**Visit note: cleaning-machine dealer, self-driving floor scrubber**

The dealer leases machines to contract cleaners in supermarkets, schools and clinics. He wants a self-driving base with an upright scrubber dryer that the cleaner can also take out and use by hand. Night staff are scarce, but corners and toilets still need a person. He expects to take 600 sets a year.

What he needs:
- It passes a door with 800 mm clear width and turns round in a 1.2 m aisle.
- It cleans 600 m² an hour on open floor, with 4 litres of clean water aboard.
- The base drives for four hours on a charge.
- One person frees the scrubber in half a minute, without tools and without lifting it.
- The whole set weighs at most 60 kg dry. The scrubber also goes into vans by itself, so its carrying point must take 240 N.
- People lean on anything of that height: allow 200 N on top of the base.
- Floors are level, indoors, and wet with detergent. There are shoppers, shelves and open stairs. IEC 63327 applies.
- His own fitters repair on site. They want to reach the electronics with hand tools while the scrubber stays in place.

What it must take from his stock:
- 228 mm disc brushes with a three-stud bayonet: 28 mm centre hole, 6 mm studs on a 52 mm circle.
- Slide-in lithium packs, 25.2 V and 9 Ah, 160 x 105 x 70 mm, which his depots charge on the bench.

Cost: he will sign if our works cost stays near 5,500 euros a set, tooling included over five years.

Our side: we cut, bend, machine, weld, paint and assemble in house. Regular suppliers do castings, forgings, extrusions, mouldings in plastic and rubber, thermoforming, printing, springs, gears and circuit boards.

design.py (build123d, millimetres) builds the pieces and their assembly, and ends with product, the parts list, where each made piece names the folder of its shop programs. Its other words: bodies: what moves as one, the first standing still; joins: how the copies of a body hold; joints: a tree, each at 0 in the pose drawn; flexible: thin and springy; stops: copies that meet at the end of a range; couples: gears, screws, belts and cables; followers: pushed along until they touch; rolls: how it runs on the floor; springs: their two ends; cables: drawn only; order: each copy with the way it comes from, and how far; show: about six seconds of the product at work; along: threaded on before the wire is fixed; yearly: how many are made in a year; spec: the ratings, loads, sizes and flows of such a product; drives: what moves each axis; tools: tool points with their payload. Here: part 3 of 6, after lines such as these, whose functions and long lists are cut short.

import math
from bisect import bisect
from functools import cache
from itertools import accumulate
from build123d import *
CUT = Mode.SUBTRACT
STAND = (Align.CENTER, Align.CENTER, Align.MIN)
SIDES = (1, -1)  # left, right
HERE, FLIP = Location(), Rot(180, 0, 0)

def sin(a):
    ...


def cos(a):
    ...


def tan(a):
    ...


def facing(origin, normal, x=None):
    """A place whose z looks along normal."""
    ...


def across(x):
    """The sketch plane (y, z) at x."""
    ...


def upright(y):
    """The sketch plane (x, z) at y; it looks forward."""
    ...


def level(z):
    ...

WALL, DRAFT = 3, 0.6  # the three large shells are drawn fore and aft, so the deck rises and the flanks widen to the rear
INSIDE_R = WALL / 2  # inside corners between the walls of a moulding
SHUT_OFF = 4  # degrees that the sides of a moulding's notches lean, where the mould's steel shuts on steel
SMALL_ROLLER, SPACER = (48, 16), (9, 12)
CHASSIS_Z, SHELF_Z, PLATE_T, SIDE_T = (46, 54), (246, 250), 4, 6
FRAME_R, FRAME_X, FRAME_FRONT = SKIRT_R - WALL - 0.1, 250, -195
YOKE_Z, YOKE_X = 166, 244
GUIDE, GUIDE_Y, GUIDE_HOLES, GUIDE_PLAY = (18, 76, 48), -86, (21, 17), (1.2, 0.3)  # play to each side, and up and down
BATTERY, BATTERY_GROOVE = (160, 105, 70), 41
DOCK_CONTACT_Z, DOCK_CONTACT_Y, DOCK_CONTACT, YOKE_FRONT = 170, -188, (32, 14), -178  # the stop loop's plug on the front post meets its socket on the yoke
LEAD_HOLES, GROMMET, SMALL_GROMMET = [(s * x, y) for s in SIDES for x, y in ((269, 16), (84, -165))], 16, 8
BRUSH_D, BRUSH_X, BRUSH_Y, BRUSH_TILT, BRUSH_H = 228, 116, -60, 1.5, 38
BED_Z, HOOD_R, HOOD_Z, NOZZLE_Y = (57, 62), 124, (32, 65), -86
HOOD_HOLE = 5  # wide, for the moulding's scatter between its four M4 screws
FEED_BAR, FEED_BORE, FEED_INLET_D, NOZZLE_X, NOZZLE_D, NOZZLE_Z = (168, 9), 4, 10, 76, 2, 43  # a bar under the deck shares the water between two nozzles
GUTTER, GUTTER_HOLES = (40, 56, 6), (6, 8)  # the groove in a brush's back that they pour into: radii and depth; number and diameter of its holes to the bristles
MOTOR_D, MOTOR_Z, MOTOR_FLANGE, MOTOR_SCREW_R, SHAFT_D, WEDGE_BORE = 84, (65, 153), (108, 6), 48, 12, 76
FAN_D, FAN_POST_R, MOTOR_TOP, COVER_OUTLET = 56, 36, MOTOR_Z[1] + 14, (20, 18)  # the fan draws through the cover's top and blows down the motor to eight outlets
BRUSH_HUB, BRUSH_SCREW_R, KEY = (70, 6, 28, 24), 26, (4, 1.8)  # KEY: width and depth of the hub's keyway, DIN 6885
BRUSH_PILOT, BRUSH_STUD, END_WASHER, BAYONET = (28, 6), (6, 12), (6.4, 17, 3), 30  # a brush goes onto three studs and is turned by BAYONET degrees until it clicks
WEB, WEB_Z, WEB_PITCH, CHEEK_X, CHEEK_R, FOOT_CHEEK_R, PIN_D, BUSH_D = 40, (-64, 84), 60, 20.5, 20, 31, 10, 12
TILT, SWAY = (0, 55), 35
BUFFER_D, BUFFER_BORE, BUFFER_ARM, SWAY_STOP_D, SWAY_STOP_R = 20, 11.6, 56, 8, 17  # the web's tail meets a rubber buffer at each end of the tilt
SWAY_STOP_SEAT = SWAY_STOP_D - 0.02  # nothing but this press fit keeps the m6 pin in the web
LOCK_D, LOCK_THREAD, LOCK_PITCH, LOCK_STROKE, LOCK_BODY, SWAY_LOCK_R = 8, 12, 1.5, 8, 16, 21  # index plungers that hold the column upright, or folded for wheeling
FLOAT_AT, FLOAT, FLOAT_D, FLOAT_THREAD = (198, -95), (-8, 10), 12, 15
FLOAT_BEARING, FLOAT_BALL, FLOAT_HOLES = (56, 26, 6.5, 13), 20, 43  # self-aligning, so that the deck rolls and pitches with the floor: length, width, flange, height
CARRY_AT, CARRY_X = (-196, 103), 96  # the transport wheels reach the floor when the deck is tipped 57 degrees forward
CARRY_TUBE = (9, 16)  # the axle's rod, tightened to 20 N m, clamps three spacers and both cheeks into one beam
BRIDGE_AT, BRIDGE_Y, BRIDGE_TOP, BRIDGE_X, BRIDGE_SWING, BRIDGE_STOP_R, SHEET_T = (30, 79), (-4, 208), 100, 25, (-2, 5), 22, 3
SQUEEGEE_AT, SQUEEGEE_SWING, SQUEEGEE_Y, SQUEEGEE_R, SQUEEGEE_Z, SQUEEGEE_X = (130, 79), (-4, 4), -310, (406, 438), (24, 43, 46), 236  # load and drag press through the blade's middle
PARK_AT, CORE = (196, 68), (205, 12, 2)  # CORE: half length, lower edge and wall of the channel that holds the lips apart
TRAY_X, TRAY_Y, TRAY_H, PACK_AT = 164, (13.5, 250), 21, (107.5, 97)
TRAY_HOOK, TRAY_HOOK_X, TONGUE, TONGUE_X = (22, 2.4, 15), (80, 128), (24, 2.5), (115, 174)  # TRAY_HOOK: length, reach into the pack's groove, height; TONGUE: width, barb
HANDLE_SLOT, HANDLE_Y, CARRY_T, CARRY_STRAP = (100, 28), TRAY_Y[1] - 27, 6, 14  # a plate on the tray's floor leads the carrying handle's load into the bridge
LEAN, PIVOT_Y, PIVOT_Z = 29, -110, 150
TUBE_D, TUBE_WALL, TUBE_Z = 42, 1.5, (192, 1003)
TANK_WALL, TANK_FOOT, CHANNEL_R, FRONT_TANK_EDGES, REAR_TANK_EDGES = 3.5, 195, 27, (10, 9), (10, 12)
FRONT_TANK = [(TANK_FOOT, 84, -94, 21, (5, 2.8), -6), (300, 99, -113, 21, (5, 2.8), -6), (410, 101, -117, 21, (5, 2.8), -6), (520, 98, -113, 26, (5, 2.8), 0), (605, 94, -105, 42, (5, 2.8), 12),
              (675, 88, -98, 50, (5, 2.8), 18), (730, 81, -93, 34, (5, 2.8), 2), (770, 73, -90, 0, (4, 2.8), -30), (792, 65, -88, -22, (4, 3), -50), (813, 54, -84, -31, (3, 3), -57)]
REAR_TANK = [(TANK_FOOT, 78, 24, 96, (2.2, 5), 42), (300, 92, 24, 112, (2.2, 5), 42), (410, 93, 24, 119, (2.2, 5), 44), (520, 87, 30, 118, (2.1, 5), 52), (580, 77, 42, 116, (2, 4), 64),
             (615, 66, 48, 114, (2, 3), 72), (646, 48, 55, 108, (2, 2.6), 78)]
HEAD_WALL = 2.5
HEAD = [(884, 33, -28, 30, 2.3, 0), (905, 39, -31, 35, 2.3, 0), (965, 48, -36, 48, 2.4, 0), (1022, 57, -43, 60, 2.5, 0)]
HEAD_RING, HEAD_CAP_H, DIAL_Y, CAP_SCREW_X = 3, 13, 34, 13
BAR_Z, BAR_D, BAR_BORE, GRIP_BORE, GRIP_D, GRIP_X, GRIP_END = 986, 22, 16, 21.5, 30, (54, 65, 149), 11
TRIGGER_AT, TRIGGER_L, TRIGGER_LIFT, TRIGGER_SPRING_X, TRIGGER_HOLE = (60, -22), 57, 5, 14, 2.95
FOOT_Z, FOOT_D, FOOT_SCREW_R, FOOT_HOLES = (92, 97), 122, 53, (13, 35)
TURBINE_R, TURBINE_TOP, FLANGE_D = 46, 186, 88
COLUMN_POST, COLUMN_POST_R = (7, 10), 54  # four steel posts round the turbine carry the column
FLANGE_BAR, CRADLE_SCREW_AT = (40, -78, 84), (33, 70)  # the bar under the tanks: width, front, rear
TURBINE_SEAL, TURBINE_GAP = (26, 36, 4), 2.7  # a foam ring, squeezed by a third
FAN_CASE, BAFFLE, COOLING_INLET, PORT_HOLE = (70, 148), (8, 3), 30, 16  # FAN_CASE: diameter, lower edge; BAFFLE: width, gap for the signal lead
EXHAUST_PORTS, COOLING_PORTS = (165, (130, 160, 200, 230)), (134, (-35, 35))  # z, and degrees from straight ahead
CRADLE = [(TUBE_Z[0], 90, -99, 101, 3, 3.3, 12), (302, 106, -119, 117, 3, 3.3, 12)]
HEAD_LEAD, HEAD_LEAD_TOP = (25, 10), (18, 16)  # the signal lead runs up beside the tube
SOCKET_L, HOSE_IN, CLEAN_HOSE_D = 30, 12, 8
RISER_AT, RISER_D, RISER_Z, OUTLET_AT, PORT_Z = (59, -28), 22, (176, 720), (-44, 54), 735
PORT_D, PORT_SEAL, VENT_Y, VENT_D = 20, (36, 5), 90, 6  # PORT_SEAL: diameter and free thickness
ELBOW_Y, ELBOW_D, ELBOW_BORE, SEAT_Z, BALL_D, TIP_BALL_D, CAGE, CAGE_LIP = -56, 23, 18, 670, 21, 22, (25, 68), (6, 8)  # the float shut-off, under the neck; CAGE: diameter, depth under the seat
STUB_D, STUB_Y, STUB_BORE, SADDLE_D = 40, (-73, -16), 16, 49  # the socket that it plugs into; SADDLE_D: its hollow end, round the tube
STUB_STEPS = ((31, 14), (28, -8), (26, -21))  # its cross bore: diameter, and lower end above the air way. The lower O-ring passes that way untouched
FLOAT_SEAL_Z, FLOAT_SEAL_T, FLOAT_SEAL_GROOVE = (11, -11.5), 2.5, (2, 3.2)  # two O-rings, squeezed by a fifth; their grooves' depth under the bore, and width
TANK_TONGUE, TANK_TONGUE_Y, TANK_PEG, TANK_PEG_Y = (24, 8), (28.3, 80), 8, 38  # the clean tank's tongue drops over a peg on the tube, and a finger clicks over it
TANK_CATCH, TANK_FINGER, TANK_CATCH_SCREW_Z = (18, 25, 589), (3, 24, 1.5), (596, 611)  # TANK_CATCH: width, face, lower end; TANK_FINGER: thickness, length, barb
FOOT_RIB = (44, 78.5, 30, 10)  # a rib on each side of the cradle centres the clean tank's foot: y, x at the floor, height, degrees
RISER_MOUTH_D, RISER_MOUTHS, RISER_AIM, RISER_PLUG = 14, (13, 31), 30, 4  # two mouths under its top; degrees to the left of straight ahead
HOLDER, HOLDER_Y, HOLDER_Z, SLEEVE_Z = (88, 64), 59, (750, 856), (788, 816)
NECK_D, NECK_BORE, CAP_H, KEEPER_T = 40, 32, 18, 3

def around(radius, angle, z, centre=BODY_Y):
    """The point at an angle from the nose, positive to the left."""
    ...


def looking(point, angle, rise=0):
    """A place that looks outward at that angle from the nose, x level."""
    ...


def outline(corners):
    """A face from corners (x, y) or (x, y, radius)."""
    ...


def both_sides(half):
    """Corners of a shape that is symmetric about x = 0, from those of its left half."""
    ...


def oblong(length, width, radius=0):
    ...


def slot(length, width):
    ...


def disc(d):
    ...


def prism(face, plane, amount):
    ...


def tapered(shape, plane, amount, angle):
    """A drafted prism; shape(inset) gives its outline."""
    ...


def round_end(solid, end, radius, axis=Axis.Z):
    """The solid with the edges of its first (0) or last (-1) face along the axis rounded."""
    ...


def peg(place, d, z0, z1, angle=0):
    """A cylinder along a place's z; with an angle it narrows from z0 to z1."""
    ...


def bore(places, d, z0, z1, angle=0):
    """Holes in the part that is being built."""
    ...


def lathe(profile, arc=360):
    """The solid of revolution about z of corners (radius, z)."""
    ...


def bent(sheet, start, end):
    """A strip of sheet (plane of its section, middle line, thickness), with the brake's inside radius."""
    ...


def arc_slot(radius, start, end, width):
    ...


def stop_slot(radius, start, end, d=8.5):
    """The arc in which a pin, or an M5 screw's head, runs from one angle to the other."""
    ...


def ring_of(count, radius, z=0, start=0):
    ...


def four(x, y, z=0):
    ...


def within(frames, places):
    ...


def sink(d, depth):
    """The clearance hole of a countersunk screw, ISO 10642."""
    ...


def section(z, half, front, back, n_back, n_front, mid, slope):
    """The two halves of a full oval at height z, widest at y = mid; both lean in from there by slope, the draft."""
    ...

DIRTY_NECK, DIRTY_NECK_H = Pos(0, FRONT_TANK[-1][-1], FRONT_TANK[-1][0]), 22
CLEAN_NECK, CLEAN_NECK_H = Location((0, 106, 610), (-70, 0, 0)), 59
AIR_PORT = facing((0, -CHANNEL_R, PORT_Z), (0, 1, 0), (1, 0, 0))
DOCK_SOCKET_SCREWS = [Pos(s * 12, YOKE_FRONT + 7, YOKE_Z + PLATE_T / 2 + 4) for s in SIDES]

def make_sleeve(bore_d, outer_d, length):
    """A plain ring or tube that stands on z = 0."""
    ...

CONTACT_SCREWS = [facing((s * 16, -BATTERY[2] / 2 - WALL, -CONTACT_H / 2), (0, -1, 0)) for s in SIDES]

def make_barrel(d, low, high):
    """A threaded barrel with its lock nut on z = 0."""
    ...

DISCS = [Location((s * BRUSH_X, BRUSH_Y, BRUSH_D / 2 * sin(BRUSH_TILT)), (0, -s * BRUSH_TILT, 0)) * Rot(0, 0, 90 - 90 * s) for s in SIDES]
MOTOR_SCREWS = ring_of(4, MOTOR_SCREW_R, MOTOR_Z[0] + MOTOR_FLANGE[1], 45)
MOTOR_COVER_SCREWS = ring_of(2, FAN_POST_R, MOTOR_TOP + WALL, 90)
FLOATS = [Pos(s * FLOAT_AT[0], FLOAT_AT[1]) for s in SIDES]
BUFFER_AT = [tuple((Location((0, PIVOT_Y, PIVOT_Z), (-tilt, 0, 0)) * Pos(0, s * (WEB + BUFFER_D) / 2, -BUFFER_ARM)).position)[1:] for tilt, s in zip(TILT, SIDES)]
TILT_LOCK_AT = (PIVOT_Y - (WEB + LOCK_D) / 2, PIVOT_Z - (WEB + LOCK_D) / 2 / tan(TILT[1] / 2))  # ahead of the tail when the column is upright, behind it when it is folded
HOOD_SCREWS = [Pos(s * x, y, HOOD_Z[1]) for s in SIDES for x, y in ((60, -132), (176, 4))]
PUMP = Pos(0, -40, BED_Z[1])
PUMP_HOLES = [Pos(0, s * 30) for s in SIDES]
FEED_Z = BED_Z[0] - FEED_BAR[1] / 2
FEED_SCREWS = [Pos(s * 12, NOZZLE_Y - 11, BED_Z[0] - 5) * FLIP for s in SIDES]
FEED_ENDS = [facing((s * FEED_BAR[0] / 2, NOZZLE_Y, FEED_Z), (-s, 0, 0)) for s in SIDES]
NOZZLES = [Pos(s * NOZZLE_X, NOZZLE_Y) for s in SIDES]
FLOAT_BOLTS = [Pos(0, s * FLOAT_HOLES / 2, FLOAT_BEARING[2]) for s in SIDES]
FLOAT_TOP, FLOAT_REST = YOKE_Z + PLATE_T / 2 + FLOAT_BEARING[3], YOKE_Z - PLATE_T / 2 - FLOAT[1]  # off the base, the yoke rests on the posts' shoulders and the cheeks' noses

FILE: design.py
def make_deck_plate():
    with BuildPart() as plate:
        extrude(level(BED_Z[0]) * outline(both_sides([(165, -148, 20), (212, -110, 20), (212, -25, 20), (170, 22, 20), (40, 44, 10)])), amount=BED_Z[1] - BED_Z[0])
        bore([Pos(s * BRUSH_X, BRUSH_Y) for s in SIDES], 44, *BED_Z)
        bore(FLOATS, 9, *BED_Z)
        bore([Pos(0, NOZZLE_Y)], FEED_INLET_D + 0.5, *BED_Z)
        bore(FEED_SCREWS, 4, 0, -12)
        bore(within(DISCS, MOTOR_SCREWS), 5, 0, -24)
        bore(HOOD_SCREWS + [PUMP * place for place in PUMP_HOLES], 4, 0, -10)
    return plate.part


def make_feed_bar():
    """The pump's hose plugs into its middle. The channel runs right through, so that it can be cleared; rubber plugs shut its ends."""
    (length, side), inlet, top = FEED_BAR, Pos(0, NOZZLE_Y), BED_Z[1] + 2
    with BuildPart() as bar:
        extrude(level(BED_Z[0]) * inlet * oblong(length, side), amount=-side)
        extrude(level(BED_Z[0]) * Pos(0, NOZZLE_Y - 5) * oblong(36, 23, 5), amount=-5)
        add([peg(inlet, FEED_INLET_D, BED_Z[0], top), *(peg(place, 6, NOZZLE_Z, FEED_Z) for place in NOZZLES)])
        bore(FEED_ENDS[:1], FEED_BORE, 0, length)
        bore([inlet], FEED_BORE, FEED_Z, top)
        bore([inlet], 5.8, BED_Z[0] - 1, top)
        bore(NOZZLES, NOZZLE_D, NOZZLE_Z, FEED_Z)
        bore(FEED_SCREWS, 4.5, 0, -5)
    return bar.part


def make_feed_plug():
    with BuildPart() as plug:
        add(lathe([(0, -1.5), (3.5, -1.5), (3.5, 0), (FEED_BORE / 2 + 0.2, 0), (FEED_BORE / 2 + 0.2, 4), (FEED_BORE / 2 - 0.2, 5), (0, 5)]))
    return plug.part


def make_deck_cheek():
    (y, z), (by, bz), top = CARRY_AT, BRIDGE_AT, PIVOT_Z + CHEEK_R
    with BuildPart() as cheek:
        with BuildSketch():
            add(outline([(-146, BED_Z[1]), (by + 11, BED_Z[1]), (by + 11, bz + 11, 10), (-20, bz + 11, 30), (-62, 100, 30), (PIVOT_Y + CHEEK_R, top, CHEEK_R - 4), (PIVOT_Y - CHEEK_R, top, 12),
                         (PIVOT_Y - CHEEK_R, FLOAT_REST, 3), (BUFFER_AT[1][0] - 10, FLOAT_REST, 8), (y - 8.5, z + 8, 10), (y - 8.5, z - 10, 8), (-154, z - 18, 10)]))
            for at, d in (((PIVOT_Y, PIVOT_Z), PIN_D + 0.2), (BRIDGE_AT, PIN_D + 0.2), *((at, 8.4) for at in (CARRY_AT, *BUFFER_AT)), ((by - BRIDGE_STOP_R, bz), 5.2), (TILT_LOCK_AT, LOCK_THREAD)):
                with Locations(at):
                    Circle(d / 2, mode=CUT)
        extrude(amount=PLATE_T)
    return cheek.part


def hood_form(wall):
    return tapered(lambda inset: Pos(0, BRUSH_Y) * slot(2 * (BRUSH_X + HOOD_R - wall - inset), 2 * (HOOD_R - wall - inset)), level(HOOD_Z[0]), HOOD_Z[1] - HOOD_Z[0] - wall, 2)


def make_deck_hood():
    with BuildPart() as hood:
        add(hood_form(0))
        fillet(hood.edges().group_by(Axis.Z)[-1], 5)
        add(round_end(hood_form(WALL), -1, 5 - WALL), mode=CUT)
        with BuildSketch(level(HOOD_Z[1])):
            with Locations((0, -65)):
                RectangleRounded(66, 224, 5)
            with Locations([(s * BRUSH_X, BRUSH_Y) for s in SIDES]):
                Circle(MOTOR_FLANGE[0] / 2 + 3)
            with Locations(FLOATS):
                Circle(9)
        extrude(amount=-WALL, mode=CUT)
        bore(HOOD_SCREWS, HOOD_HOLE, 0, -WALL)
    return hood.part


WEDGE_TOP = Pos(-BRUSH_X, -BRUSH_Y, -BED_Z[1]) * DISCS[0] * Pos(0, 0, MOTOR_Z[0])
WEDGE_CENTRE = Pos(WEDGE_TOP.position.X)


def wedge_pockets(grow):
    """The wedge is cored out from below, round its screws."""
    inner, outer = WEDGE_BORE / 2 + 2.5 - grow, MOTOR_FLANGE[0] / 2 - 2.5 + grow
    with BuildPart() as pockets:
        add(lathe([(inner, 0), (outer, 0), (outer - 0.2, 10), (inner + 0.2, 10)]).moved(WEDGE_CENTRE))
        split(bisect_by=Plane(WEDGE_TOP).offset(grow - 2.5), keep=Keep.BOTTOM)
        bore(within([WEDGE_CENTRE], ring_of(4, MOTOR_SCREW_R, 0, 45)), 10.5 - 2 * grow, 0, 10, -1)
    return pockets.solids()


def make_motor_wedge():
    """Flat below, where it lies on the deck plate; its top carries the leaning motor."""
    with BuildPart() as wedge_ring:
        add(peg(WEDGE_CENTRE, MOTOR_FLANGE[0], 0, 10, 1))
        split(bisect_by=Plane(WEDGE_TOP), keep=Keep.BOTTOM)
        add(wedge_pockets(0), mode=CUT)
        bore([WEDGE_CENTRE], WEDGE_BORE, 0, 10, -1)
        bore(within([WEDGE_CENTRE], ring_of(4, MOTOR_SCREW_R, 0, 45)), 5.8, 0, 10, -1)
    return wedge_ring.part


def make_brush_motor():
    """Its fan runs under a ring on four posts, and is drawn as part of the case."""
    with BuildPart() as motor:
        add([peg(HERE, MOTOR_FLANGE[0], MOTOR_Z[0], MOTOR_Z[0] + MOTOR_FLANGE[1]), peg(HERE, MOTOR_D, *MOTOR_Z)])
        add([peg(place, 9, MOTOR_Z[1], MOTOR_TOP) for place in ring_of(4, FAN_POST_R)] + [peg(HERE, 16, MOTOR_Z[1], MOTOR_TOP - 4)])
        with BuildSketch(level(MOTOR_Z[1] + 2)):
            with PolarLocations(FAN_D / 4 + 2, 7):
                Rectangle(FAN_D / 2 - 4, 1.5)
        extrude(amount=8)
        add(make_sleeve(FAN_D, MOTOR_D, 1.5).moved(Pos(0, 0, MOTOR_TOP - 1.5)))
        bore(MOTOR_SCREWS, 5.5, 0, -MOTOR_FLANGE[1])
        bore(MOTOR_COVER_SCREWS, 4, 0, -WALL - 10)
        bore([HERE], 20.1, MOTOR_Z[0], MOTOR_Z[0] + 15)
    return motor.part


def make_brush_shaft():
    """The gear motor's output, with its 4 x 4 key to DIN 6885."""
    with BuildPart() as shaft:
        add([peg(HERE, SHAFT_D - 0.03, BRUSH_H + 0.5, BRUSH_H + BRUSH_HUB[3]), peg(HERE, 20, BRUSH_H + BRUSH_HUB[3], MOTOR_Z[0] + 15)])
        with Locations((SHAFT_D / 2 - 0.5, 0, BRUSH_H + 3)):
            Box(4, 3.97, 18, align=STAND)
        bore([HERE], 6, BRUSH_H, BRUSH_H + 16)
    return shaft.part


def hub_pilot():
    """The spigot that centres the brush, from its tip."""
    r, low = BRUSH_PILOT[0] / 2 - 0.15, -BRUSH_PILOT[1]
    return [(r - 1.5, low), (r, low + 1.5), (r, 0)]


def make_brush_hub():
    flange, thick, boss, high = BRUSH_HUB
    r, low = SHAFT_D / 2, -BRUSH_PILOT[1]
    with BuildPart() as hub:
        add(lathe([(r, low), *hub_pilot(), (flange / 2, 0), (flange / 2, thick), (boss / 2, thick), (boss / 2, high - 0.5), (boss / 2 - 0.5, high), (r + 0.5, high), (r, high - 0.5)]))
        with Locations((0, 0, low)):
            Box(r + KEY[1], KEY[0], high - low, align=(Align.MIN, Align.CENTER, Align.MIN), mode=CUT)
        bore(ring_of(3, BRUSH_SCREW_R, 0, 60), 5, 0, thick)
    return hub.part


def make_brush_screw():
    d, length = BRUSH_STUD
    with BuildPart() as screw:
        add(lathe([(0, -9.5), (2, -9.5), (2.5, -9), (2.5, 0), (d / 2, 0), (d / 2, length), (5, length), (5, length + 4.5, 0.6), (0, length + 4.5)]))
        with BuildSketch(level(length + 4.5)):
            RegularPolygon(1.7, 6)
        extrude(amount=-2.5, mode=CUT)
    return screw.part


def make_brush():
    """Each keyhole runs both ways, so that it fits either hub; the drive holds the studs in the ends, behind pips on springy bars.
    The water is flung under the gutter's lip, and drops through its holes inside the ring of bristles."""
    r, under, (d, _), (inner, outer, deep) = BRUSH_D / 2, BRUSH_H - BRUSH_STUD[1] + 0.2, BRUSH_STUD, GUTTER
    with BuildPart() as brush:
        add(lathe([(BRUSH_PILOT[0] / 2, BRUSH_H), (r - 8, BRUSH_H, 3), (r - 8, under), (r, 0), (58, 0), (62, under), (BRUSH_PILOT[0] / 2, under)]))
        with BuildSketch(level(under)):
            for a in range(60 + BAYONET, 360 + BAYONET, 120):
                add([arc_slot(BRUSH_SCREW_R, a - BAYONET, a + BAYONET, d + 0.4), arc_slot(BRUSH_SCREW_R + d + 1.5, a - BAYONET - 12, a + BAYONET + 12, 1.5)])
                add(ring_of(1, BRUSH_SCREW_R, 0, a)[0] * disc(10.6))
                add([ring_of(1, BRUSH_SCREW_R + d / 2 + 1, 0, a + s * (BAYONET - 5))[0] * disc(3) for s in SIDES], mode=CUT)
        extrude(amount=BRUSH_STUD[1], mode=CUT)
        add(lathe([(inner, BRUSH_H), (outer - 2, BRUSH_H), (outer, BRUSH_H - deep), (inner + 2, BRUSH_H - deep)]), mode=CUT)
        bore(ring_of(GUTTER_HOLES[0], outer - GUTTER_HOLES[1] / 2 + 0.5), GUTTER_HOLES[1], under, BRUSH_H - deep + 1)
    return brush.part


def motor_cover_form(wall):
    r, top = MOTOR_FLANGE[0] / 2 + 5 - wall, MOTOR_TOP + WALL - wall
    return lathe([(0, MOTOR_Z[0]), (r, MOTOR_Z[0]), (r - (top - MOTOR_Z[0]) * tan(2), top, 11 - wall), (0, top)])


def cover_outlets():
    width, high = COVER_OUTLET
    return [tapered(lambda inset: Rot(0, 0, a) * Pos(MOTOR_FLANGE[0] / 2 + 3) * oblong(12 - 2 * inset, width - 2 * inset), level(MOTOR_Z[0]), high, 3) for a in range(20, 360, 45)]


def make_motor_cover():
    with BuildPart() as cover:
        add(motor_cover_form(0))
        add([motor_cover_form(WALL), *cover_outlets()], mode=CUT)
        with BuildSketch(level(MOTOR_TOP)):  # the fan's grille, and the lead's hole
            add([arc_slot(r, a + math.degrees(3.5 / r), a + 90 - math.degrees(3.5 / r), 4) for r in (11, 18, 25) for a in range(0, 360, 90)])
            with Locations((-FAN_POST_R, 0)):
                Circle(4)
        extrude(amount=WALL, mode=CUT)
        bore(MOTOR_COVER_SCREWS, 4.5, 0, -WALL)
    return cover.part


def float_profile():
    """The float post's outside from its foot up; an E-clip ends the travel."""
    r, shoulder, clip = FLOAT_D / 2 - 0.1, FLOAT_REST - BED_Z[1], FLOAT_TOP - FLOAT[0] - BED_Z[1]
    return [(8, 0), (8, shoulder), (r, shoulder), (r, clip), (4.5, clip), (4.5, clip + 1.15), (r, clip + 1.15), (r, clip + 2.7), (r - 0.5, clip + 3.2)]


def make_float_post():
    with BuildPart() as post:
        add(lathe([(0, 0), *float_profile(), (0, float_profile()[-1][1])]))
        bore([HERE], 8, 0, FLOAT_THREAD)
        bore([HERE], 6.8, 0, FLOAT_THREAD + 5)
    return post.part


def float_ball(play):
    high = FLOAT_BEARING[3]
    return Solid.make_sphere(FLOAT_BALL / 2 + play).moved(Pos(0, 0, high / 2)) & peg(HERE, 2 * FLOAT_BALL, 0, high)


def make_float_bush():
    with BuildPart() as bush:
        add(float_ball(0))
        bore([HERE], FLOAT_D, 0, FLOAT_BEARING[3])
    return bush.part


def make_float_housing():
    length, width, flange, high = FLOAT_BEARING
    with BuildPart() as housing:
        extrude(Rot(0, 0, 90) * slot(length, 14), amount=flange)
        add(peg(HERE, width, 0, high))
        add(float_ball(0.03), mode=CUT)
        bore(FLOAT_BOLTS, 5.3, 0, -flange)
    return housing.part


def make_dock_yoke():
    """The scrubber's mounting kit: its edges run in the guides, and the hooks drop behind its shoulders."""
    stop = GUIDE_Y + GUIDE[1] / 2
    with BuildPart() as yoke:
        with BuildSketch():
            add(outline([c for s in SIDES for c in [(s * x, *more) for x, *more in ((120, YOKE_FRONT, 40), (YOKE_X - 6, -120, 6), (YOKE_X, -108, 10), (YOKE_X, stop), (FRAME_X - 1.5, stop), (FRAME_X - 1.5, stop + 8), (186, stop + 8, 8), (180, -100, 20), (110, -146, 30))][::s]]))
            with Locations(FLOATS):
                Circle(FLOAT_D / 2 + 0.75, mode=CUT)
        extrude(amount=PLATE_T / 2, both=True)
        bore(within(FLOATS, FLOAT_BOLTS), 5, 0, -12)
        bore(lifted(DOCK_SOCKET_SCREWS, -YOKE_Z), 3, 0, -9)
    return yoke.part


def pin_groove(grip):
    """Radius, start and end of the groove for an E-clip, DIN 6799 size 8."""
    return 4, grip + 0.6, grip + 1.65


def pin_profile(grip):
    """A headed pivot pin, its head's face on z = 0 and its clip's groove beyond the grip."""
    r, (floor, start, end) = PIN_D / 2 - 0.03, pin_groove(grip)
    return [(8, -3), (8, 0), (r, 0), (r, start), (floor, start), (floor, end), (r, end), (r, end + 2), (r - 0.5, end + 2.5)]


def make_pin(grip):
    with BuildPart() as pin:
        add(lathe([(0, -3), *pin_profile(grip), (0, pin_profile(grip)[-1][1])]))
    return pin.part


JOINT_GRIP, BRIDGE_GRIP = 2 * (CHEEK_X + PLATE_T), 2 * (BRIDGE_X + SHEET_T)
JOINT_AXES = [facing((0, 0, 0), (1, 0, 0)), facing((0, 0, WEB_PITCH), (0, 1, 0))]
SWAY_STOP = facing((0, -WEB / 2, WEB_PITCH + SWAY_STOP_R), (0, -1, 0))
WEB_LOCK = facing((0, -WEB / 2, WEB_PITCH - SWAY_LOCK_R), (0, -1, 0))


def make_joint_pin():
    return make_pin(JOINT_GRIP)


def make_bridge_pin():
    return make_pin(BRIDGE_GRIP)


def make_cheek_spacer():
    return make_sleeve(*SPACER, 2 * CHEEK_X)


def make_axle_spacer():
    return make_sleeve(*CARRY_TUBE, 2 * CHEEK_X)


def make_wheel_spacer():
    return make_sleeve(*CARRY_TUBE, CARRY_X - CHEEK_X - PLATE_T)


def make_joint_web():
    with BuildPart() as web:
        extrude(level(WEB_Z[0]) * oblong(WEB, WEB), amount=WEB_Z[1] - WEB_Z[0])
        bore(JOINT_AXES, BUSH_D, -WEB / 2, WEB / 2)
        bore([SWAY_STOP], SWAY_STOP_SEAT, 0, -WEB)
        chamfer(web.edges().filter_by(GeomType.CIRCLE), 0.5)
        bore([WEB_LOCK], LOCK_D, 0, -LOCK_STROKE - 2)
        bore([WEB_LOCK], LOCK_D + 1, 0, -1, 45)
    return web.part


def make_joint_buffer():
    """Stretched over a cheek spacer."""
    return make_sleeve(BUFFER_BORE, BUFFER_D, WEB)


def make_lock_body():
    with BuildPart() as body_:
        add(make_barrel(LOCK_THREAD, -PLATE_T, LOCK_BODY))
        bore([HERE], LOCK_D, -PLATE_T, LOCK_BODY)
    return body_.part


def make_lock_plunger():
    """Drawn back, in its rest position."""
    r, knob = LOCK_D / 2 - 0.03, LOCK_BODY + LOCK_STROKE
    with BuildPart() as plunger:
        add(lathe([(0, -PLATE_T), (r - 0.5, -PLATE_T), (r, 0.5 - PLATE_T), (r, knob), (6, knob), (6, knob + 5), (11, knob + 6), (11, knob + 12, 2), (0, knob + 12)]))
    return plunger.part


# ---------------------------------------------------------------- battery bridge and squeegee
BRIDGE = (upright(0), [(s * (BRIDGE_X + SHEET_T / 2), z) for s in (-1, 1) for z in (56, BRIDGE_TOP - SHEET_T / 2)[::-s]], SHEET_T)
HANGER = (upright(0), [(s * (BRIDGE_X - 2), z) for s in (-1, 1) for z in (SQUEEGEE_AT[1] + 11, SQUEEGEE_Z[2] + SHEET_T / 2)[::-s]], SHEET_T)
SQUEEGEE_MID = sum(SQUEEGEE_R) / 2
INTAKE = Pos(0, SQUEEGEE_Y + SQUEEGEE_MID)
CORE_GATE = Pos(SQUEEGEE_MID * sin(4), SQUEEGEE_Y + SQUEEGEE_MID * cos(4))  # the core's sprue stands on its back, beside the intake
TRAY_Z = BRIDGE_TOP + WALL
TRAY_SCREWS = [Pos(0, y, TRAY_Z) for y in (30, 78)]
CONTROLLER, CONTROLLER_SIZE = Pos(0, 168, TRAY_Z + CARRY_T), (60, 70)
CONTROLLER_HOLES = [Pos(0, s * 28) for s in SIDES]
CARRY_HOLES = within([CONTROLLER * Pos(0, 0, -CARRY_T)], CONTROLLER_HOLES)
HANGER_SCREWS = [Pos(0, y, SQUEEGEE_Z[2] + SHEET_T) for y in (141, 167)]
END_ROLLERS = [Pos(s * SQUEEGEE_MID * sin(31), SQUEEGEE_Y + SQUEEGEE_MID * cos(31), SQUEEGEE_Z[2]) for s in SIDES]
PARK_WHEELS = [facing((s * (BRIDGE_X + SHEET_T), *PARK_AT), (s, 0, 0)) for s in SIDES]
PACKS = [facing((s * (PACK_AT[0] - BATTERY[1] / 2), PACK_AT[1], TRAY_Z + BATTERY[2] / 2), (s, 0, 0), (0, s, 0)) for s in SIDES]
BAY_HALF = BATTERY[0] / 2 + 0.5  # between a pack's rails


def make_bridge():
    front, end = BRIDGE_Y
    low = BRIDGE_AT[1] - 11
    with BuildPart() as bridge:
        add(bent(BRIDGE, -end, -front))
        with BuildSketch(across(0)):
            add(outline([(front, low, 4), (160, low, 20), (PARK_AT[0] - 6, PARK_AT[1] - 10, 10), (end, PARK_AT[1] - 10, 8), (end, 110), (front, 110)]))
            for at, d in ((BRIDGE_AT, PIN_D + 0.2), (SQUEEGEE_AT, PIN_D + 0.2), (PARK_AT, 6.6)):
                with Locations(at):
                    Circle(d / 2, mode=CUT)
            add(stop_slot(BRIDGE_STOP_R, 180 - BRIDGE_SWING[1], 180 - BRIDGE_SWING[0]).moved(Pos(BRIDGE_AT)), mode=CUT)
            add(stop_slot(BRIDGE_STOP_R, *SQUEEGEE_SWING).moved(Pos(SQUEEGEE_AT)), mode=CUT)
        extrude(amount=40, both=True, mode=Mode.INTERSECT)
        bore([INTAKE], 28, BRIDGE_TOP - SHEET_T, BRIDGE_TOP)
        bore(TRAY_SCREWS + CARRY_HOLES, 5.5, 0, -WALL - SHEET_T)
    return bridge.part


def make_squeegee_hanger():
    y, z = SQUEEGEE_AT
    with BuildPart() as hanger:
        add(bent(HANGER, -HANGER_SCREWS[1].position.Y - 10, -y + 11))
        bore([INTAKE], RISER_D + 7, SQUEEGEE_Z[2], SQUEEGEE_Z[2] + SHEET_T)
        bore([facing((0, y, z), (1, 0, 0))], PIN_D + 0.2, -30, 30)
        bore([facing((0, y + BRIDGE_STOP_R, z), (-1, 0, 0))], 5.2, 0, 30)
        bore(HANGER_SCREWS, 5.5, 0, -SHEET_T)
    return hanger.part


def tray_outline(inset):
    front, end = TRAY_Y
    return outline(both_sides([(TRAY_X - inset, front + inset, 10 - inset), (TRAY_X - inset, end - 48 - inset / 2, 30 - inset), (70, end - inset, 120 - inset)]))


def tray_hooks(width):
    """The middles of the hooks that hold the packs down, for this width from their tips."""
    reach = BATTERY[0] / 2 - TRAY_HOOK[1] + width / 2
    return [Pos(s * x, PACK_AT[1] + k * reach) for s in SIDES for x in TRAY_HOOK_X for k in SIDES]


def tray_windows():
    """The mould reaches up through the floor to form the hooks' undersides. Its three free sides lean as shut-offs, the one in the wall a quarter as much."""
    length, _, high = TRAY_HOOK
    window = lambda place, inset: place * Pos(0, math.copysign(inset * 3 / 8, PACK_AT[1] - place.position.Y)) * oblong(length + 2 * inset, 3.6 + inset * 5 / 4)
    return [tapered(lambda inset: window(place, inset), level(TRAY_Z + high), -high - WALL - 1, SHUT_OFF) for place in tray_hooks(3.6)]


def tray_mouths():
    """The rim is open where the packs slide in."""
    return [tapered(lambda inset: Pos(s * (TRAY_X + 10), PACK_AT[1]) * oblong(50 + 2 * inset, 2 * (BAY_HALF + 0.3 + inset)), level(TRAY_Z), TRAY_H, SHUT_OFF) for s in SIDES]


def make_battery_tray():
    """A pack slides in from the side, under four hooks and onto its contact, and a tongue in the floor clicks up behind it."""
    (width, barb), (root, tip), catch = TONGUE, TONGUE_X, PACK_AT[0] + BATTERY[1] / 2 + 0.3
    with BuildPart() as tray:
        add(tapered(lambda inset: tray_outline(-inset), level(BRIDGE_TOP), TRAY_H, 2))
        add(round_end(tapered(lambda inset: tray_outline(WALL - inset), level(TRAY_Z), TRAY_H, 2), 0, INSIDE_R), mode=CUT)
        add(tray_mouths(), mode=CUT)
        for s in SIDES:
            add(tapered(lambda inset: Pos(s * sum(TRAY_HOOK_X) / 2, PACK_AT[1] + BAY_HALF + 1.6) * oblong(80 - 2 * inset, 3.2 - 2 * inset), level(TRAY_Z), TRAY_H - WALL, 1))
            fillet(tray.edges(Select.LAST).filter_by(Axis.X).group_by(Axis.Z)[0], INSIDE_R)
            add(prism(Pos(s * (root + tip) / 2, PACK_AT[1]) * oblong(tip - root, width + 4), level(BRIDGE_TOP), WALL), mode=CUT)
            tongue = [(root, 0), (root, -WALL), (tip, -WALL), (tip, 0), (tip - 3, 0), (catch + 2, barb), (catch, barb), (catch, 0)]
            add(prism(outline([(s * x, TRAY_Z + z) for x, z in tongue]), upright(PACK_AT[1] + width / 2), width))
        add([prism(place * oblong(TRAY_HOOK[0], 4.6), level(TRAY_Z + TRAY_HOOK[2]), TRAY_H - WALL - TRAY_HOOK[2]) for place in tray_hooks(4.6)])
        add(tray_windows(), mode=CUT)
        with BuildSketch(level(BRIDGE_TOP)):
            with Locations((0, HANDLE_Y)):  # carrying handle
                SlotOverall(*HANDLE_SLOT)
            with Locations(INTAKE):
                Circle(16)
        extrude(amount=WALL, mode=CUT)
        bore(TRAY_SCREWS + CARRY_HOLES, 5.5, 0, -WALL)
        bore(within(PACKS, CONTACT_SCREWS), 4.5, 0, -WALL)
    return tray.part


def make_carry_plate():
    """It lies on the tray's floor round the handle, and is bolted to the bridge with the controller, whose heat it spreads."""
    half, middle, wide = CONTROLLER_SIZE[0] / 2, CONTROLLER.position.Y, HANDLE_SLOT[0] / 2 + CARRY_STRAP
    with BuildPart() as plate:
        with BuildSketch(level(TRAY_Z)):
            add(outline(both_sides([(half, middle - CONTROLLER_SIZE[1] / 2, 4), (half, middle + 10, 20), (wide, HANDLE_Y - HANDLE_SLOT[1] / 2 - 8, 20), (wide, TRAY_Y[1])])))
            add(tray_outline(WALL + INSIDE_R), mode=Mode.INTERSECT)
            with Locations((0, HANDLE_Y)):
                SlotOverall(*HANDLE_SLOT, mode=CUT)
        extrude(amount=CARRY_T)
        bore(CARRY_HOLES, 5.5, 0, CARRY_T)
    return plate.part


def squeegee_arc(profile, x, draft=1):
    """A section (radius, z) swept behind the discs, out to x on each side; its rounded corners are spline blends."""
    blend = lambda edge: Edge.make_spline([edge @ (k / 4) for k in range(5)], [edge % 0, edge % 1]) if edge.geom_type == GeomType.CIRCLE else edge
    arc = Solid.revolve(Plane.XZ * Face(Wire([blend(edge) for edge in outline(profile).edges()])), 80, Axis.Z).moved(Location((0, SQUEEGEE_Y, 0), 50))
    return arc & tapered(lambda inset: oblong(2 * (x - inset), 600), level(SQUEEGEE_Z[2]), -SQUEEGEE_Z[2], draft)


def make_squeegee_body():
    (r0, r1), (low, under, top) = SQUEEGEE_R, SQUEEGEE_Z
    with BuildPart() as body_:
        add(squeegee_arc([(r0, top), (r1, top), (r1, under), (r1 - 0.4, low), (r1 - 2.7, low), (r1 - WALL, under, INSIDE_R), (r0 + WALL, under, INSIDE_R), (r0 + 2.7, low), (r0 + 0.4, low), (r0, under)], SQUEEGEE_X))
        with BuildSketch(level(under)):  # the hanger's tongue
            with Locations((0, 152)):
                RectangleRounded(44, 56, 4)
        extrude(amount=top - under)
        add(peg(INTAKE, RISER_D + 5, top, top + 22, 0.6))  # the hose plugs into its taper
        bore([INTAKE], RISER_D + 0.2, top + 22, under, 0.8)
        bore(END_ROLLERS, 6.6, 0, -WALL)
        bore(HANGER_SCREWS, 5.5, 0, -2 * WALL)
    return body_.part


def make_squeegee_blade():
    """Two lips on one back, shut at both ends; the front lip is notched to let the water in. It is 0.8 wider than the body's channel, and pulls out by hand."""
    r0, r1, top = SQUEEGEE_R[0] + WALL - 0.4, SQUEEGEE_R[1] - WALL + 0.4, SQUEEGEE_Z[1]
    band = lambda lip, corner=0: [(r0 + lip, 0), (r1 - lip, 0), (r1 - lip, top - lip, corner), (r0 + lip, top - lip, corner)]
    with BuildPart() as blade:
        add(squeegee_arc(band(0, INSIDE_R + 0.5), SQUEEGEE_X + 4))
        add(squeegee_arc(band(3), SQUEEGEE_X, -0.6), mode=CUT)
        add([prism(oblong(4, 12), Plane(Location((r0 * sin(a), SQUEEGEE_Y + r0 * cos(a), 0), -a)), 8) for a in range(-28, 29, 8)], mode=CUT)
        bore([INTAKE], 19, top, top - 3)
        bore([CORE_GATE], 8, top, top - 3)  # room for the stub of the core's sprue
        bore(END_ROLLERS, 13, 0, -WALL - 3)  # round the rollers' nuts
    return blade.part


def make_squeegee_core():
    """It holds the lips apart against the suction, down to 12 above the floor, and wedges the blade in the body."""
    (half, low, t), top = CORE, SQUEEGEE_Z[1] - 3
    r0, r1 = SQUEEGEE_R[0] + 2 * WALL - 0.6, SQUEEGEE_R[1] - 2 * WALL + 0.6
    with BuildPart() as core:
        add(squeegee_arc([(r0, top), (r1, top), (r1, top - t), (r1 - 0.3, low), (r1 - t, low), (r1 - t - 0.3, top - t, t / 2), (r0 + t + 0.3, top - t, t / 2), (r0 + t, low), (r0 + 0.3, low), (r0, top - t)], half))
        add(prism(INTAKE * slot(28, 16), level(top), -t), mode=CUT)
    return core.part


# ---------------------------------------------------------------- the column
FOOT_SCREWS = ring_of(4, FOOT_SCREW_R, FOOT_Z[1] + WALL, 45)
TURBINE_SCREWS = [place * FLIP for place in ring_of(2, 35, FOOT_Z[0])]
FLANGE_SCREWS = [place * FLIP for place in ring_of(4, COLUMN_POST_R, FOOT_Z[0])]
CRADLE_SCREWS = [Pos(s * x, s * y, TANK_FOOT) for x, y in ((CRADLE_SCREW_AT[0], 0), (0, CRADLE_SCREW_AT[1])) for s in SIDES]
FOOT_T = FOOT_Z[1] - FOOT_Z[0]
SWAY_LOCK = facing((0, -CHEEK_X - PLATE_T, WEB_PITCH - SWAY_LOCK_R), (0, -1, 0))
HOUSING_TOP = TURBINE_TOP - 0.5
SLEEVE_D = TUBE_D + 7
HOLDER_SCREW = facing((-SLEEVE_D / 2, 0, SLEEVE_Z[1] - 9), (-1, 0, 0))
TANK_CATCH_SCREWS = [facing((0, TANK_CATCH[1], z), (0, 1, 0)) for z in TANK_CATCH_SCREW_Z]

BAR = facing((0, 0, BAR_Z), (1, 0, 0), (0, 1, 0))
GRIPS = [facing((0, 0, BAR_Z), (s, 0, 0), (0, 0, 1)) for s in SIDES]
TRIGGERS = [Location((s * TRIGGER_AT[0], 0, BAR_Z + TRIGGER_AT[1]), 90 - 90 * s) for s in SIDES]
HEAD_TOP = HEAD[-1][0]
CAP_TOP = HEAD_TOP + HEAD_RING + HEAD_CAP_H
CAP_SCREWS = [Pos(s * CAP_SCREW_X, 0, CAP_TOP) for s in SIDES]
PLUG_D, PLUG_Z, PLUG_THREAD_TOP = TUBE_D - 2 * TUBE_WALL - 0.4, (BAR_Z - 24, CAP_TOP - HEAD_WALL), BAR_Z + 26
HOUSING_PORTS = [looking(around(TURBINE_R + 2, a, z, 0), a) for z, angles in (EXHAUST_PORTS, COOLING_PORTS) for a in angles]
BAFFLE_GAP = Rot(0, 0, 26) * Pos(FAN_CASE[0] / 2 + 4, 0, FAN_CASE[1])
BAR_LEADS = [facing((0, -BAR_D / 2, s * 32), (0, -1, 0)) for s in SIDES]


def make_foot_plate():
    with BuildPart() as plate:
        with BuildSketch(level(FOOT_Z[0])):
            Circle(FOOT_D / 2)
            Circle(COOLING_INLET / 2, mode=CUT)
            with Locations(four(*FOOT_HOLES)):  # cooling air and drain in front, leads behind
                Circle(GROMMET / 2, mode=CUT)
        extrude(amount=FOOT_T)
        bore(FOOT_SCREWS, 5, 0, -10)
        bore(TURBINE_SCREWS, 5.5, 0, -FOOT_T)
        bore(FLANGE_SCREWS, 6.6, 0, -FOOT_T)
    return plate.part


def make_column_post():
    return make_sleeve(*COLUMN_POST, TURBINE_TOP - FOOT_Z[1])


def make_foot_cheek():
    r, top = FOOT_CHEEK_R, FOOT_Z[0] - WEB_PITCH
    with BuildPart() as cheek:
        with BuildSketch():
            add(outline([(-r, top), (-r, -r, r), (r, -r, r), (r, top)]))
            Circle(PIN_D / 2 + 0.1, mode=CUT)
            add(stop_slot(SWAY_STOP_R, 90 - SWAY, 90 + SWAY, SWAY_STOP_D), mode=CUT)
            with Locations((0, -SWAY_LOCK_R)):
                Circle(LOCK_THREAD / 2, mode=CUT)
        extrude(amount=PLATE_T)
    return cheek.part


def make_turbine():
    with BuildPart() as turbine:
        z, top, (inlet, nose, _), (d, low) = FOOT_Z[1], TURBINE_TOP - TURBINE_GAP, TURBINE_SEAL, FAN_CASE
        add(lathe([(0, z), (25, z), (25, low), (d / 2, low), (d / 2, top - 16, 4), (nose / 2, top - 8), (nose / 2, top), (inlet / 2, top), (inlet / 2, top - 10), (0, top - 10)]))
        extrude(level(z) * slot(82, 16), amount=8)
        bore(TURBINE_SCREWS, 5, -FOOT_T, -FOOT_T - 8)
        bore([HERE], COOLING_INLET, z, z + 6)  # the cooling fan's intake, its outlets, and those of the working air
        add([prism(oblong(10, 12), Plane(looking(around(21, a, low - 9, 0), a)), 6) for a in range(0, 360, 45)], mode=CUT)
        add([prism(oblong(12, 6), Plane(looking(around(d / 2 - 5, a, low + BAFFLE[0] + 4, 0), a)), 6) for a in range(0, 360, 30)], mode=CUT)
    return turbine.part


def make_turbine_baffle():
    """A foam strip round the fan case, drawn as it lies in the housing: squeezed by a quarter."""
    with BuildPart() as baffle:
        add(make_sleeve(FAN_CASE[0], 2 * TURBINE_R, BAFFLE[0]).moved(Pos(0, 0, FAN_CASE[1])))
        add(turbine_housing_form(WALL), mode=Mode.INTERSECT)
        add(prism(oblong(20, BAFFLE[1]), Plane(BAFFLE_GAP), BAFFLE[0]), mode=CUT)
    return baffle.part


def turbine_housing_form(wall):
    top = HOUSING_TOP - wall
    return lathe([(0, FOOT_Z[1]), (TURBINE_R + 1.6 - wall, FOOT_Z[1]), (TURBINE_R - wall, top, 5 - wall), (0, top)])


def make_turbine_housing(drilled=True):
    with BuildPart() as housing:
        add(turbine_housing_form(0))
        add(peg(HERE, FOOT_D, FOOT_Z[1], FOOT_Z[1] + WALL))
        add(turbine_housing_form(WALL), mode=CUT)
        bore([Pos(0, 0, HOUSING_TOP)], TURBINE_SEAL[1] + 2, 0, -WALL)
        bore([Pos(*HEAD_LEAD, HOUSING_TOP)], 7, 0, -WALL)
        bore(FOOT_SCREWS, 5.5, 0, -WALL)
        with BuildSketch(level(FOOT_Z[1])):  # the brim is notched round the posts
            with PolarLocations(COLUMN_POST_R + 5, 4):
                SlotCenterToCenter(10, COLUMN_POST[1] + 1)
        extrude(amount=WALL, mode=CUT)
        if drilled:
            bore(HOUSING_PORTS, PORT_HOLE, 0, -8)
    return housing.part


def make_tube_flange():
    width, front, rear = FLANGE_BAR
    with BuildPart() as flange:
        with BuildSketch(level(TURBINE_TOP)):
            Circle(FLANGE_D / 2)
            with Locations((0, (front + rear) / 2)):
                RectangleRounded(width, rear - front, 8)
            SlotCenterToCenter(2 * COLUMN_POST_R, 18)
            Circle(TURBINE_SEAL[0] / 2, mode=CUT)
        extrude(amount=TUBE_Z[0] - TURBINE_TOP)
        bore(CRADLE_SCREWS, 4, 0, -10)
        bore(ring_of(4, COLUMN_POST_R), 6, TURBINE_TOP, TUBE_Z[0])
        bore([Pos(*HEAD_LEAD)], SMALL_GROMMET, TURBINE_TOP, TUBE_Z[0])
    return flange.part


def make_column_tube():
    with BuildPart() as tube:
        add(make_sleeve(TUBE_D - 2 * TUBE_WALL, TUBE_D, TUBE_Z[1] - TUBE_Z[0]).moved(Pos(0, 0, TUBE_Z[0])))
        bore([BAR], BAR_D + 0.1, -TUBE_D, TUBE_D)
        bore([AIR_PORT], PORT_D, 0, CHANNEL_R - 10)
        bore([HOLDER_SCREW, *TANK_CATCH_SCREWS], 3.4, 0, -8)
    return tube.part


def cradle_form(wall):
    (z0, *low), (z1, *high) = CRADLE
    at = lambda z: [u + (v - u) * (z - z0) / (z1 - z0) + way * wall for u, v, way in zip(low, high, (-1, 1, -1, 0, 0, 0))]
    form = Solid.make_loft([Wire(section(z, *at(z), 0.001)) for z in (z0, z1)], ruled=True)
    return form.split(level(z0 + wall)).solid() if wall else form


def make_cradle():
    y, x, high, lean = FOOT_RIB
    rib = lambda s: outline([(s * x, TANK_FOOT - 1), (s * (x + high * tan(lean)), TANK_FOOT + high), (s * (x + 20), TANK_FOOT + high + 20), (s * (x + 20), TANK_FOOT - 1)])
    with BuildPart() as cradle:
        add(cradle_form(0))
        add(round_end(cradle_form(WALL), 0, INSIDE_R), mode=CUT)
        for s in SIDES:
            add(prism(rib(s), upright(y + 1.5), 3) & tapered(lambda inset: Pos(0, y) * oblong(300, 2.6 - 2 * inset), level(TANK_FOOT - 1), high + 21, 0.6) & cradle_form(WALL / 2))
        for at, d in (((0, 0), TUBE_D + 8), (HEAD_LEAD, 13), (RISER_AT, RISER_D + 2), (OUTLET_AT, 18)):
            bore([Pos(*at, TANK_FOOT)], d, 0, -WALL)
        bore(ring_of(4, COLUMN_POST_R, TANK_FOOT), 8, 0, -WALL)  # over the tips of the posts' screws
        add([sink(4, WALL + 1).moved(place) for place in CRADLE_SCREWS], mode=CUT)
    return cradle.part


RISER_L = RISER_Z[1] - RISER_Z[0]
RISER_OUTLETS = [looking(around(RISER_D / 2, RISER_AIM, RISER_L - down, 0), RISER_AIM) for down in RISER_MOUTHS]


def make_riser():
    """It brings the dirty water up the front tank. Its top is plugged, and it throws the water against the wall, away from the air's way out."""
    with BuildPart() as riser:
        add(make_sleeve(RISER_D - 4, RISER_D, RISER_L))
        bore(RISER_OUTLETS, RISER_MOUTH_D, 1, -RISER_D / 2)
    return riser.part


def make_riser_plug():
    return make_cylinder(RISER_D - 4, RISER_PLUG)


STUB_MOUTH, STUB_SADDLE = (Pos(0, y, PORT_Z + STUB_D / 2) for y in (ELBOW_Y, 0))
FLOAT_SEALS = [(Pos(0, ELBOW_Y, PORT_Z + z), d - 2 * FLOAT_SEAL_GROOVE[0]) for z, (d, _) in zip(FLOAT_SEAL_Z, STUB_STEPS[1:])]  # place, inside diameter
DRILL_POINT = 59  # half its angle


def make_port_stub():
    """Welded into the air port from outside. Its hollow end meets the foam ring on the tube, and its cross bore lies under the tank's neck."""
    with BuildPart() as stub:
        add(peg(AIR_PORT, STUB_D, *(y + CHANNEL_R for y in STUB_Y)))
        bore([STUB_SADDLE], SADDLE_D, 0, -STUB_D)
        add([lathe([(0, STUB_D / 2), (d / 2, STUB_D / 2), (d / 2, z), (0, z - d / 2 / tan(DRILL_POINT))]).moved(Pos(0, ELBOW_Y, PORT_Z)) for d, z in STUB_STEPS], mode=CUT)
        bore([AIR_PORT], STUB_BORE, STUB_Y[1] + CHANNEL_R, ELBOW_Y + CHANNEL_R)
    return stub.part


def make_float_elbow():
    """It takes the air from high in the tank, through the cage, and lets it out sideways between its O-rings; its mouth is the ball's seat.
    A finger in the ring at its top pulls it straight out of the neck to be rinsed. The cap goes on only when it is home, and keeps it there."""
    _, (wide, step), (narrow, _) = STUB_STEPS
    nose, over, top, (lip, lip_top), at = ELBOW_D / 2, PORT_Z + STUB_D / 2, FRONT_TANK[-1][0] + DIRTY_NECK_H - 1, CAGE_LIP, Pos(0, ELBOW_Y)
    low, high = ((r, PORT_Z + step - (wide / 2 - r) / tan(DRILL_POINT)) for r in (narrow / 2 - 0.3, wide / 2 - 0.3))  # this shoulder stops on the socket's step
    with BuildPart() as elbow:
        add(lathe([(0, SEAT_Z), (nose, SEAT_Z), (nose, PORT_Z - 22), (low[0], PORT_Z - 18), low, high, (high[0], top, 1), (0, top)]).moved(at))
        add(make_sleeve(ELBOW_D - 1, ELBOW_D + 1, lip_top - lip + 0.4).moved(at * Pos(0, 0, SEAT_Z + lip - 0.2)), mode=CUT)  # the cage's lip snaps into it
        add([make_sleeve(d, wide, FLOAT_SEAL_GROOVE[1]).moved(place * Pos(0, 0, -FLOAT_SEAL_GROOVE[1] / 2)) for place, d in FLOAT_SEALS], mode=CUT)
        bore([at], ELBOW_BORE, SEAT_Z, PORT_Z + STUB_BORE / 2 - 1)
        add([prism(oblong(STUB_BORE - 1, STUB_BORE - 2, 2), Plane(looking((0, ELBOW_Y, PORT_Z), a)), wide) for a in (180, 60, -60)], mode=CUT)
        bore([at], 22, over, top)
        add(prism(Pos(0, (over + top - 5) / 2) * oblong(18, top - 5 - over, 3), upright(ELBOW_Y + 20), 40), mode=CUT)  # two legs are left, and the water pours between them
    return elbow.part


TIP_BALL_REST, BALL_REST = TIP_BALL_D / 2 - CAGE[1], TIP_BALL_D + BALL_D / 2 - CAGE[1]
BALL_LIFT = -BALL_REST - math.sqrt(BALL_D**2 - ELBOW_BORE**2) / 2


def make_float_cage():
    """The float lies on a steel ball. Once the tank is tipped past level, that rolls forward and presses the float on its seat, so the water leaves by the neck alone."""
    r, inner, low, (lip, top) = CAGE[0] / 2, ELBOW_D / 2 + 0.1, -CAGE[1], CAGE_LIP
    with BuildPart() as cage:
        add(lathe([(0, low - 2), (r, low - 2, 2), (r, top), (inner, top), (inner - 0.5, top - 1.2), (inner - 0.5, lip), (inner, lip), (inner, low), (0, low)]))
        add([prism(oblong(ELBOW_BORE, CAGE[1] - 8, 3), Plane(looking((0, 0, low / 2), a)).offset(6), r) for a in (0, 120, 240)], mode=CUT)
    return cage.part


def make_ball(d):
    with BuildPart() as ball:
        Sphere(d / 2)
    return ball.part


def make_outlet_valve():
    with BuildPart() as valve:
        add(lathe([(2, -9), (5.9, -9), (5.9, 0), (8, 0), (8, 8), (4, 8), (4, 20), (2, 20)]))
    return valve.part


def make_socket(bore_d, outer_d, length, mouth):
    """A rubber socket under the cradle: a tank plugs in from above, and its hose stays on below."""
    r = outer_d / 2
    with BuildPart() as socket:
        add(lathe([(mouth / 2, 0), (r + 4, 0), (r + 4, -2.5), (r, -2.5), (r - 0.5, -length), (0.485 * bore_d, -length), (0.485 * bore_d, -7), (mouth / 2, -5.5)]))
    return socket.part


def make_riser_socket():
    return make_socket(RISER_D, 29, SOCKET_L, RISER_D + 2)


def make_valve_socket():
    return make_socket(CLEAN_HOSE_D, 21, SOCKET_L, 17)


def make_port_seal():
    """A foam ring stuck to the column tube; the front tank's port stub squeezes it by 30 percent. It is drawn at its free thickness."""
    (outer, thick), tube_axis = PORT_SEAL, facing((0, 0, CHANNEL_R), (0, 1, 0))
    with BuildPart() as seal:
        add(peg(HERE, outer, 0, 20))
        add([peg(tube_axis, TUBE_D, -20, 20), peg(HERE, PORT_D, 0, 20)], mode=CUT)
        add(peg(tube_axis, TUBE_D + 2 * thick, -20, 20), mode=Mode.INTERSECT)
    return seal.part


def make_vent_valve():
    """A duckbill that points into the tank: its lips part to let air in as the clean water is drawn off, and water presses them shut."""
    r, neck = VENT_D / 2 + 0.2, -TANK_WALL - 2
    with BuildPart() as valve:
        add(lathe([(0, neck - 6), (r - 0.4, neck - 6), (r, neck), (r, 0), (7, 0), (7, 0.8), (3, 2), (0, 2)]))
        add([prism(outline([(s * r, neck), (s * 0.7, neck - 6), (s * r, neck - 6)]), across(-r), 2 * r) for s in SIDES], mode=CUT)
        bore([HERE], 3, neck - 1, 2)
        add(prism(outline(both_sides([(0.1, neck - 6), (0.1, neck - 5), (1.4, neck - 1)])), across(-1.8), 3.6), mode=CUT)
    return valve.part


KEEPER_EYE = DIRTY_NECK * Pos(0, -NECK_D / 2 - 6)


def make_tank_keeper():
    """It holds the front tank's neck to the tube. With the cap off, it is lifted and swung aside to free the tank."""
    y = DIRTY_NECK.position.Y
    with BuildPart() as keeper:
        with BuildSketch():
            with Locations((0, y / 2)):
                SlotCenterToCenter(-y, SLEEVE_D - 0.4, rotation=90)
            with Locations((0, KEEPER_EYE.position.Y)):  # for the cap's cord
                Circle(4.5)
                Circle(1.5, mode=CUT)
            for at, d in ((0, TUBE_D + 0.4), (y, NECK_D + 1)):
                with Locations((0, at)):
                    Circle(d / 2, mode=CUT)
        extrude(amount=KEEPER_T)
    return keeper.part


TANK_PEG_PLACE = Pos(0, TANK_PEG_Y, REAR_TANK[-1][0])


def make_tank_tongue():
    """Welded on top of the clean tank."""
    (width, thick), (front, rear) = TANK_TONGUE, TANK_TONGUE_Y
    with BuildPart() as tongue:
        extrude(level(REAR_TANK[-1][0]) * Pos(0, (front + rear) / 2) * oblong(width, rear - front), amount=thick)
        bore([TANK_PEG_PLACE], TANK_PEG + 0.5, 0, thick)
    return tongue.part


def make_tank_catch():
    """Its peg holds the clean tank's top to the tube, and its finger keeps the tank down in its socket. Press the finger to lift the tank; the slots set its height."""
    (width, face, low), (thick, length, barb) = TANK_CATCH, TANK_FINGER
    under, over, back, rear = REAR_TANK[-1][0] - 2, REAR_TANK[-1][0] + TANK_TONGUE[1], face + thick, TANK_PEG_Y + TANK_PEG / 2
    root, tip = over - length, TANK_TONGUE_Y[0] + barb
    with BuildPart() as catch:
        with BuildSketch(across(0)):
            add(outline([(0, low), (face, low, 2), (face, root - 12), (rear, under - 10, 4), (rear, under), (back + 2, under), (back + 2, root, 0.9), (back, root, 0.9),
                         (back, over), (tip, over), (tip, over + 1), (back, over + 6), (back, over + 16, 1), (face, over + 16, 1), (face, root, 2), (0, root)]))
        extrude(amount=width / 2, both=True)
        add(lathe([(0, -2), (TANK_PEG / 2, -2), (TANK_PEG / 2, TANK_TONGUE[1]), (1.5, TANK_TONGUE[1] + 4), (0, TANK_TONGUE[1] + 4)]).moved(TANK_PEG_PLACE))
        bore([HERE], TUBE_D, low, over)
        add([prism(Pos(0, z) * oblong(4.5, 8.5, 2.25), upright(face), 6) for z in TANK_CATCH_SCREW_Z], mode=CUT)
    return catch.part


def tank_cap_form(wall):
    """A soft cap that is stretched over a neck by 3 percent."""
    r = NECK_D / 2 + 2.5 - 1.28 * wall
    return lathe([(0, -CAP_H + 2.5), (r + 0.2, -CAP_H + 2.5), (r, 2.5 - wall, 3 - wall), (0, 2.5 - wall)])


def make_tank_cap():
    with BuildPart() as cap:
        add(tank_cap_form(0))
        add([peg(place, 3, -CAP_H + 2.5, -1, 1) for place in ring_of(16, NECK_D / 2 + 1.9)])  # grip ribs
        add(tank_cap_form(2.5), mode=CUT)
    return cap.part


TETHER_BORE, TETHER_Z = NECK_D - 1, (36, CLEAN_NECK_H - CAP_H + 2.5)
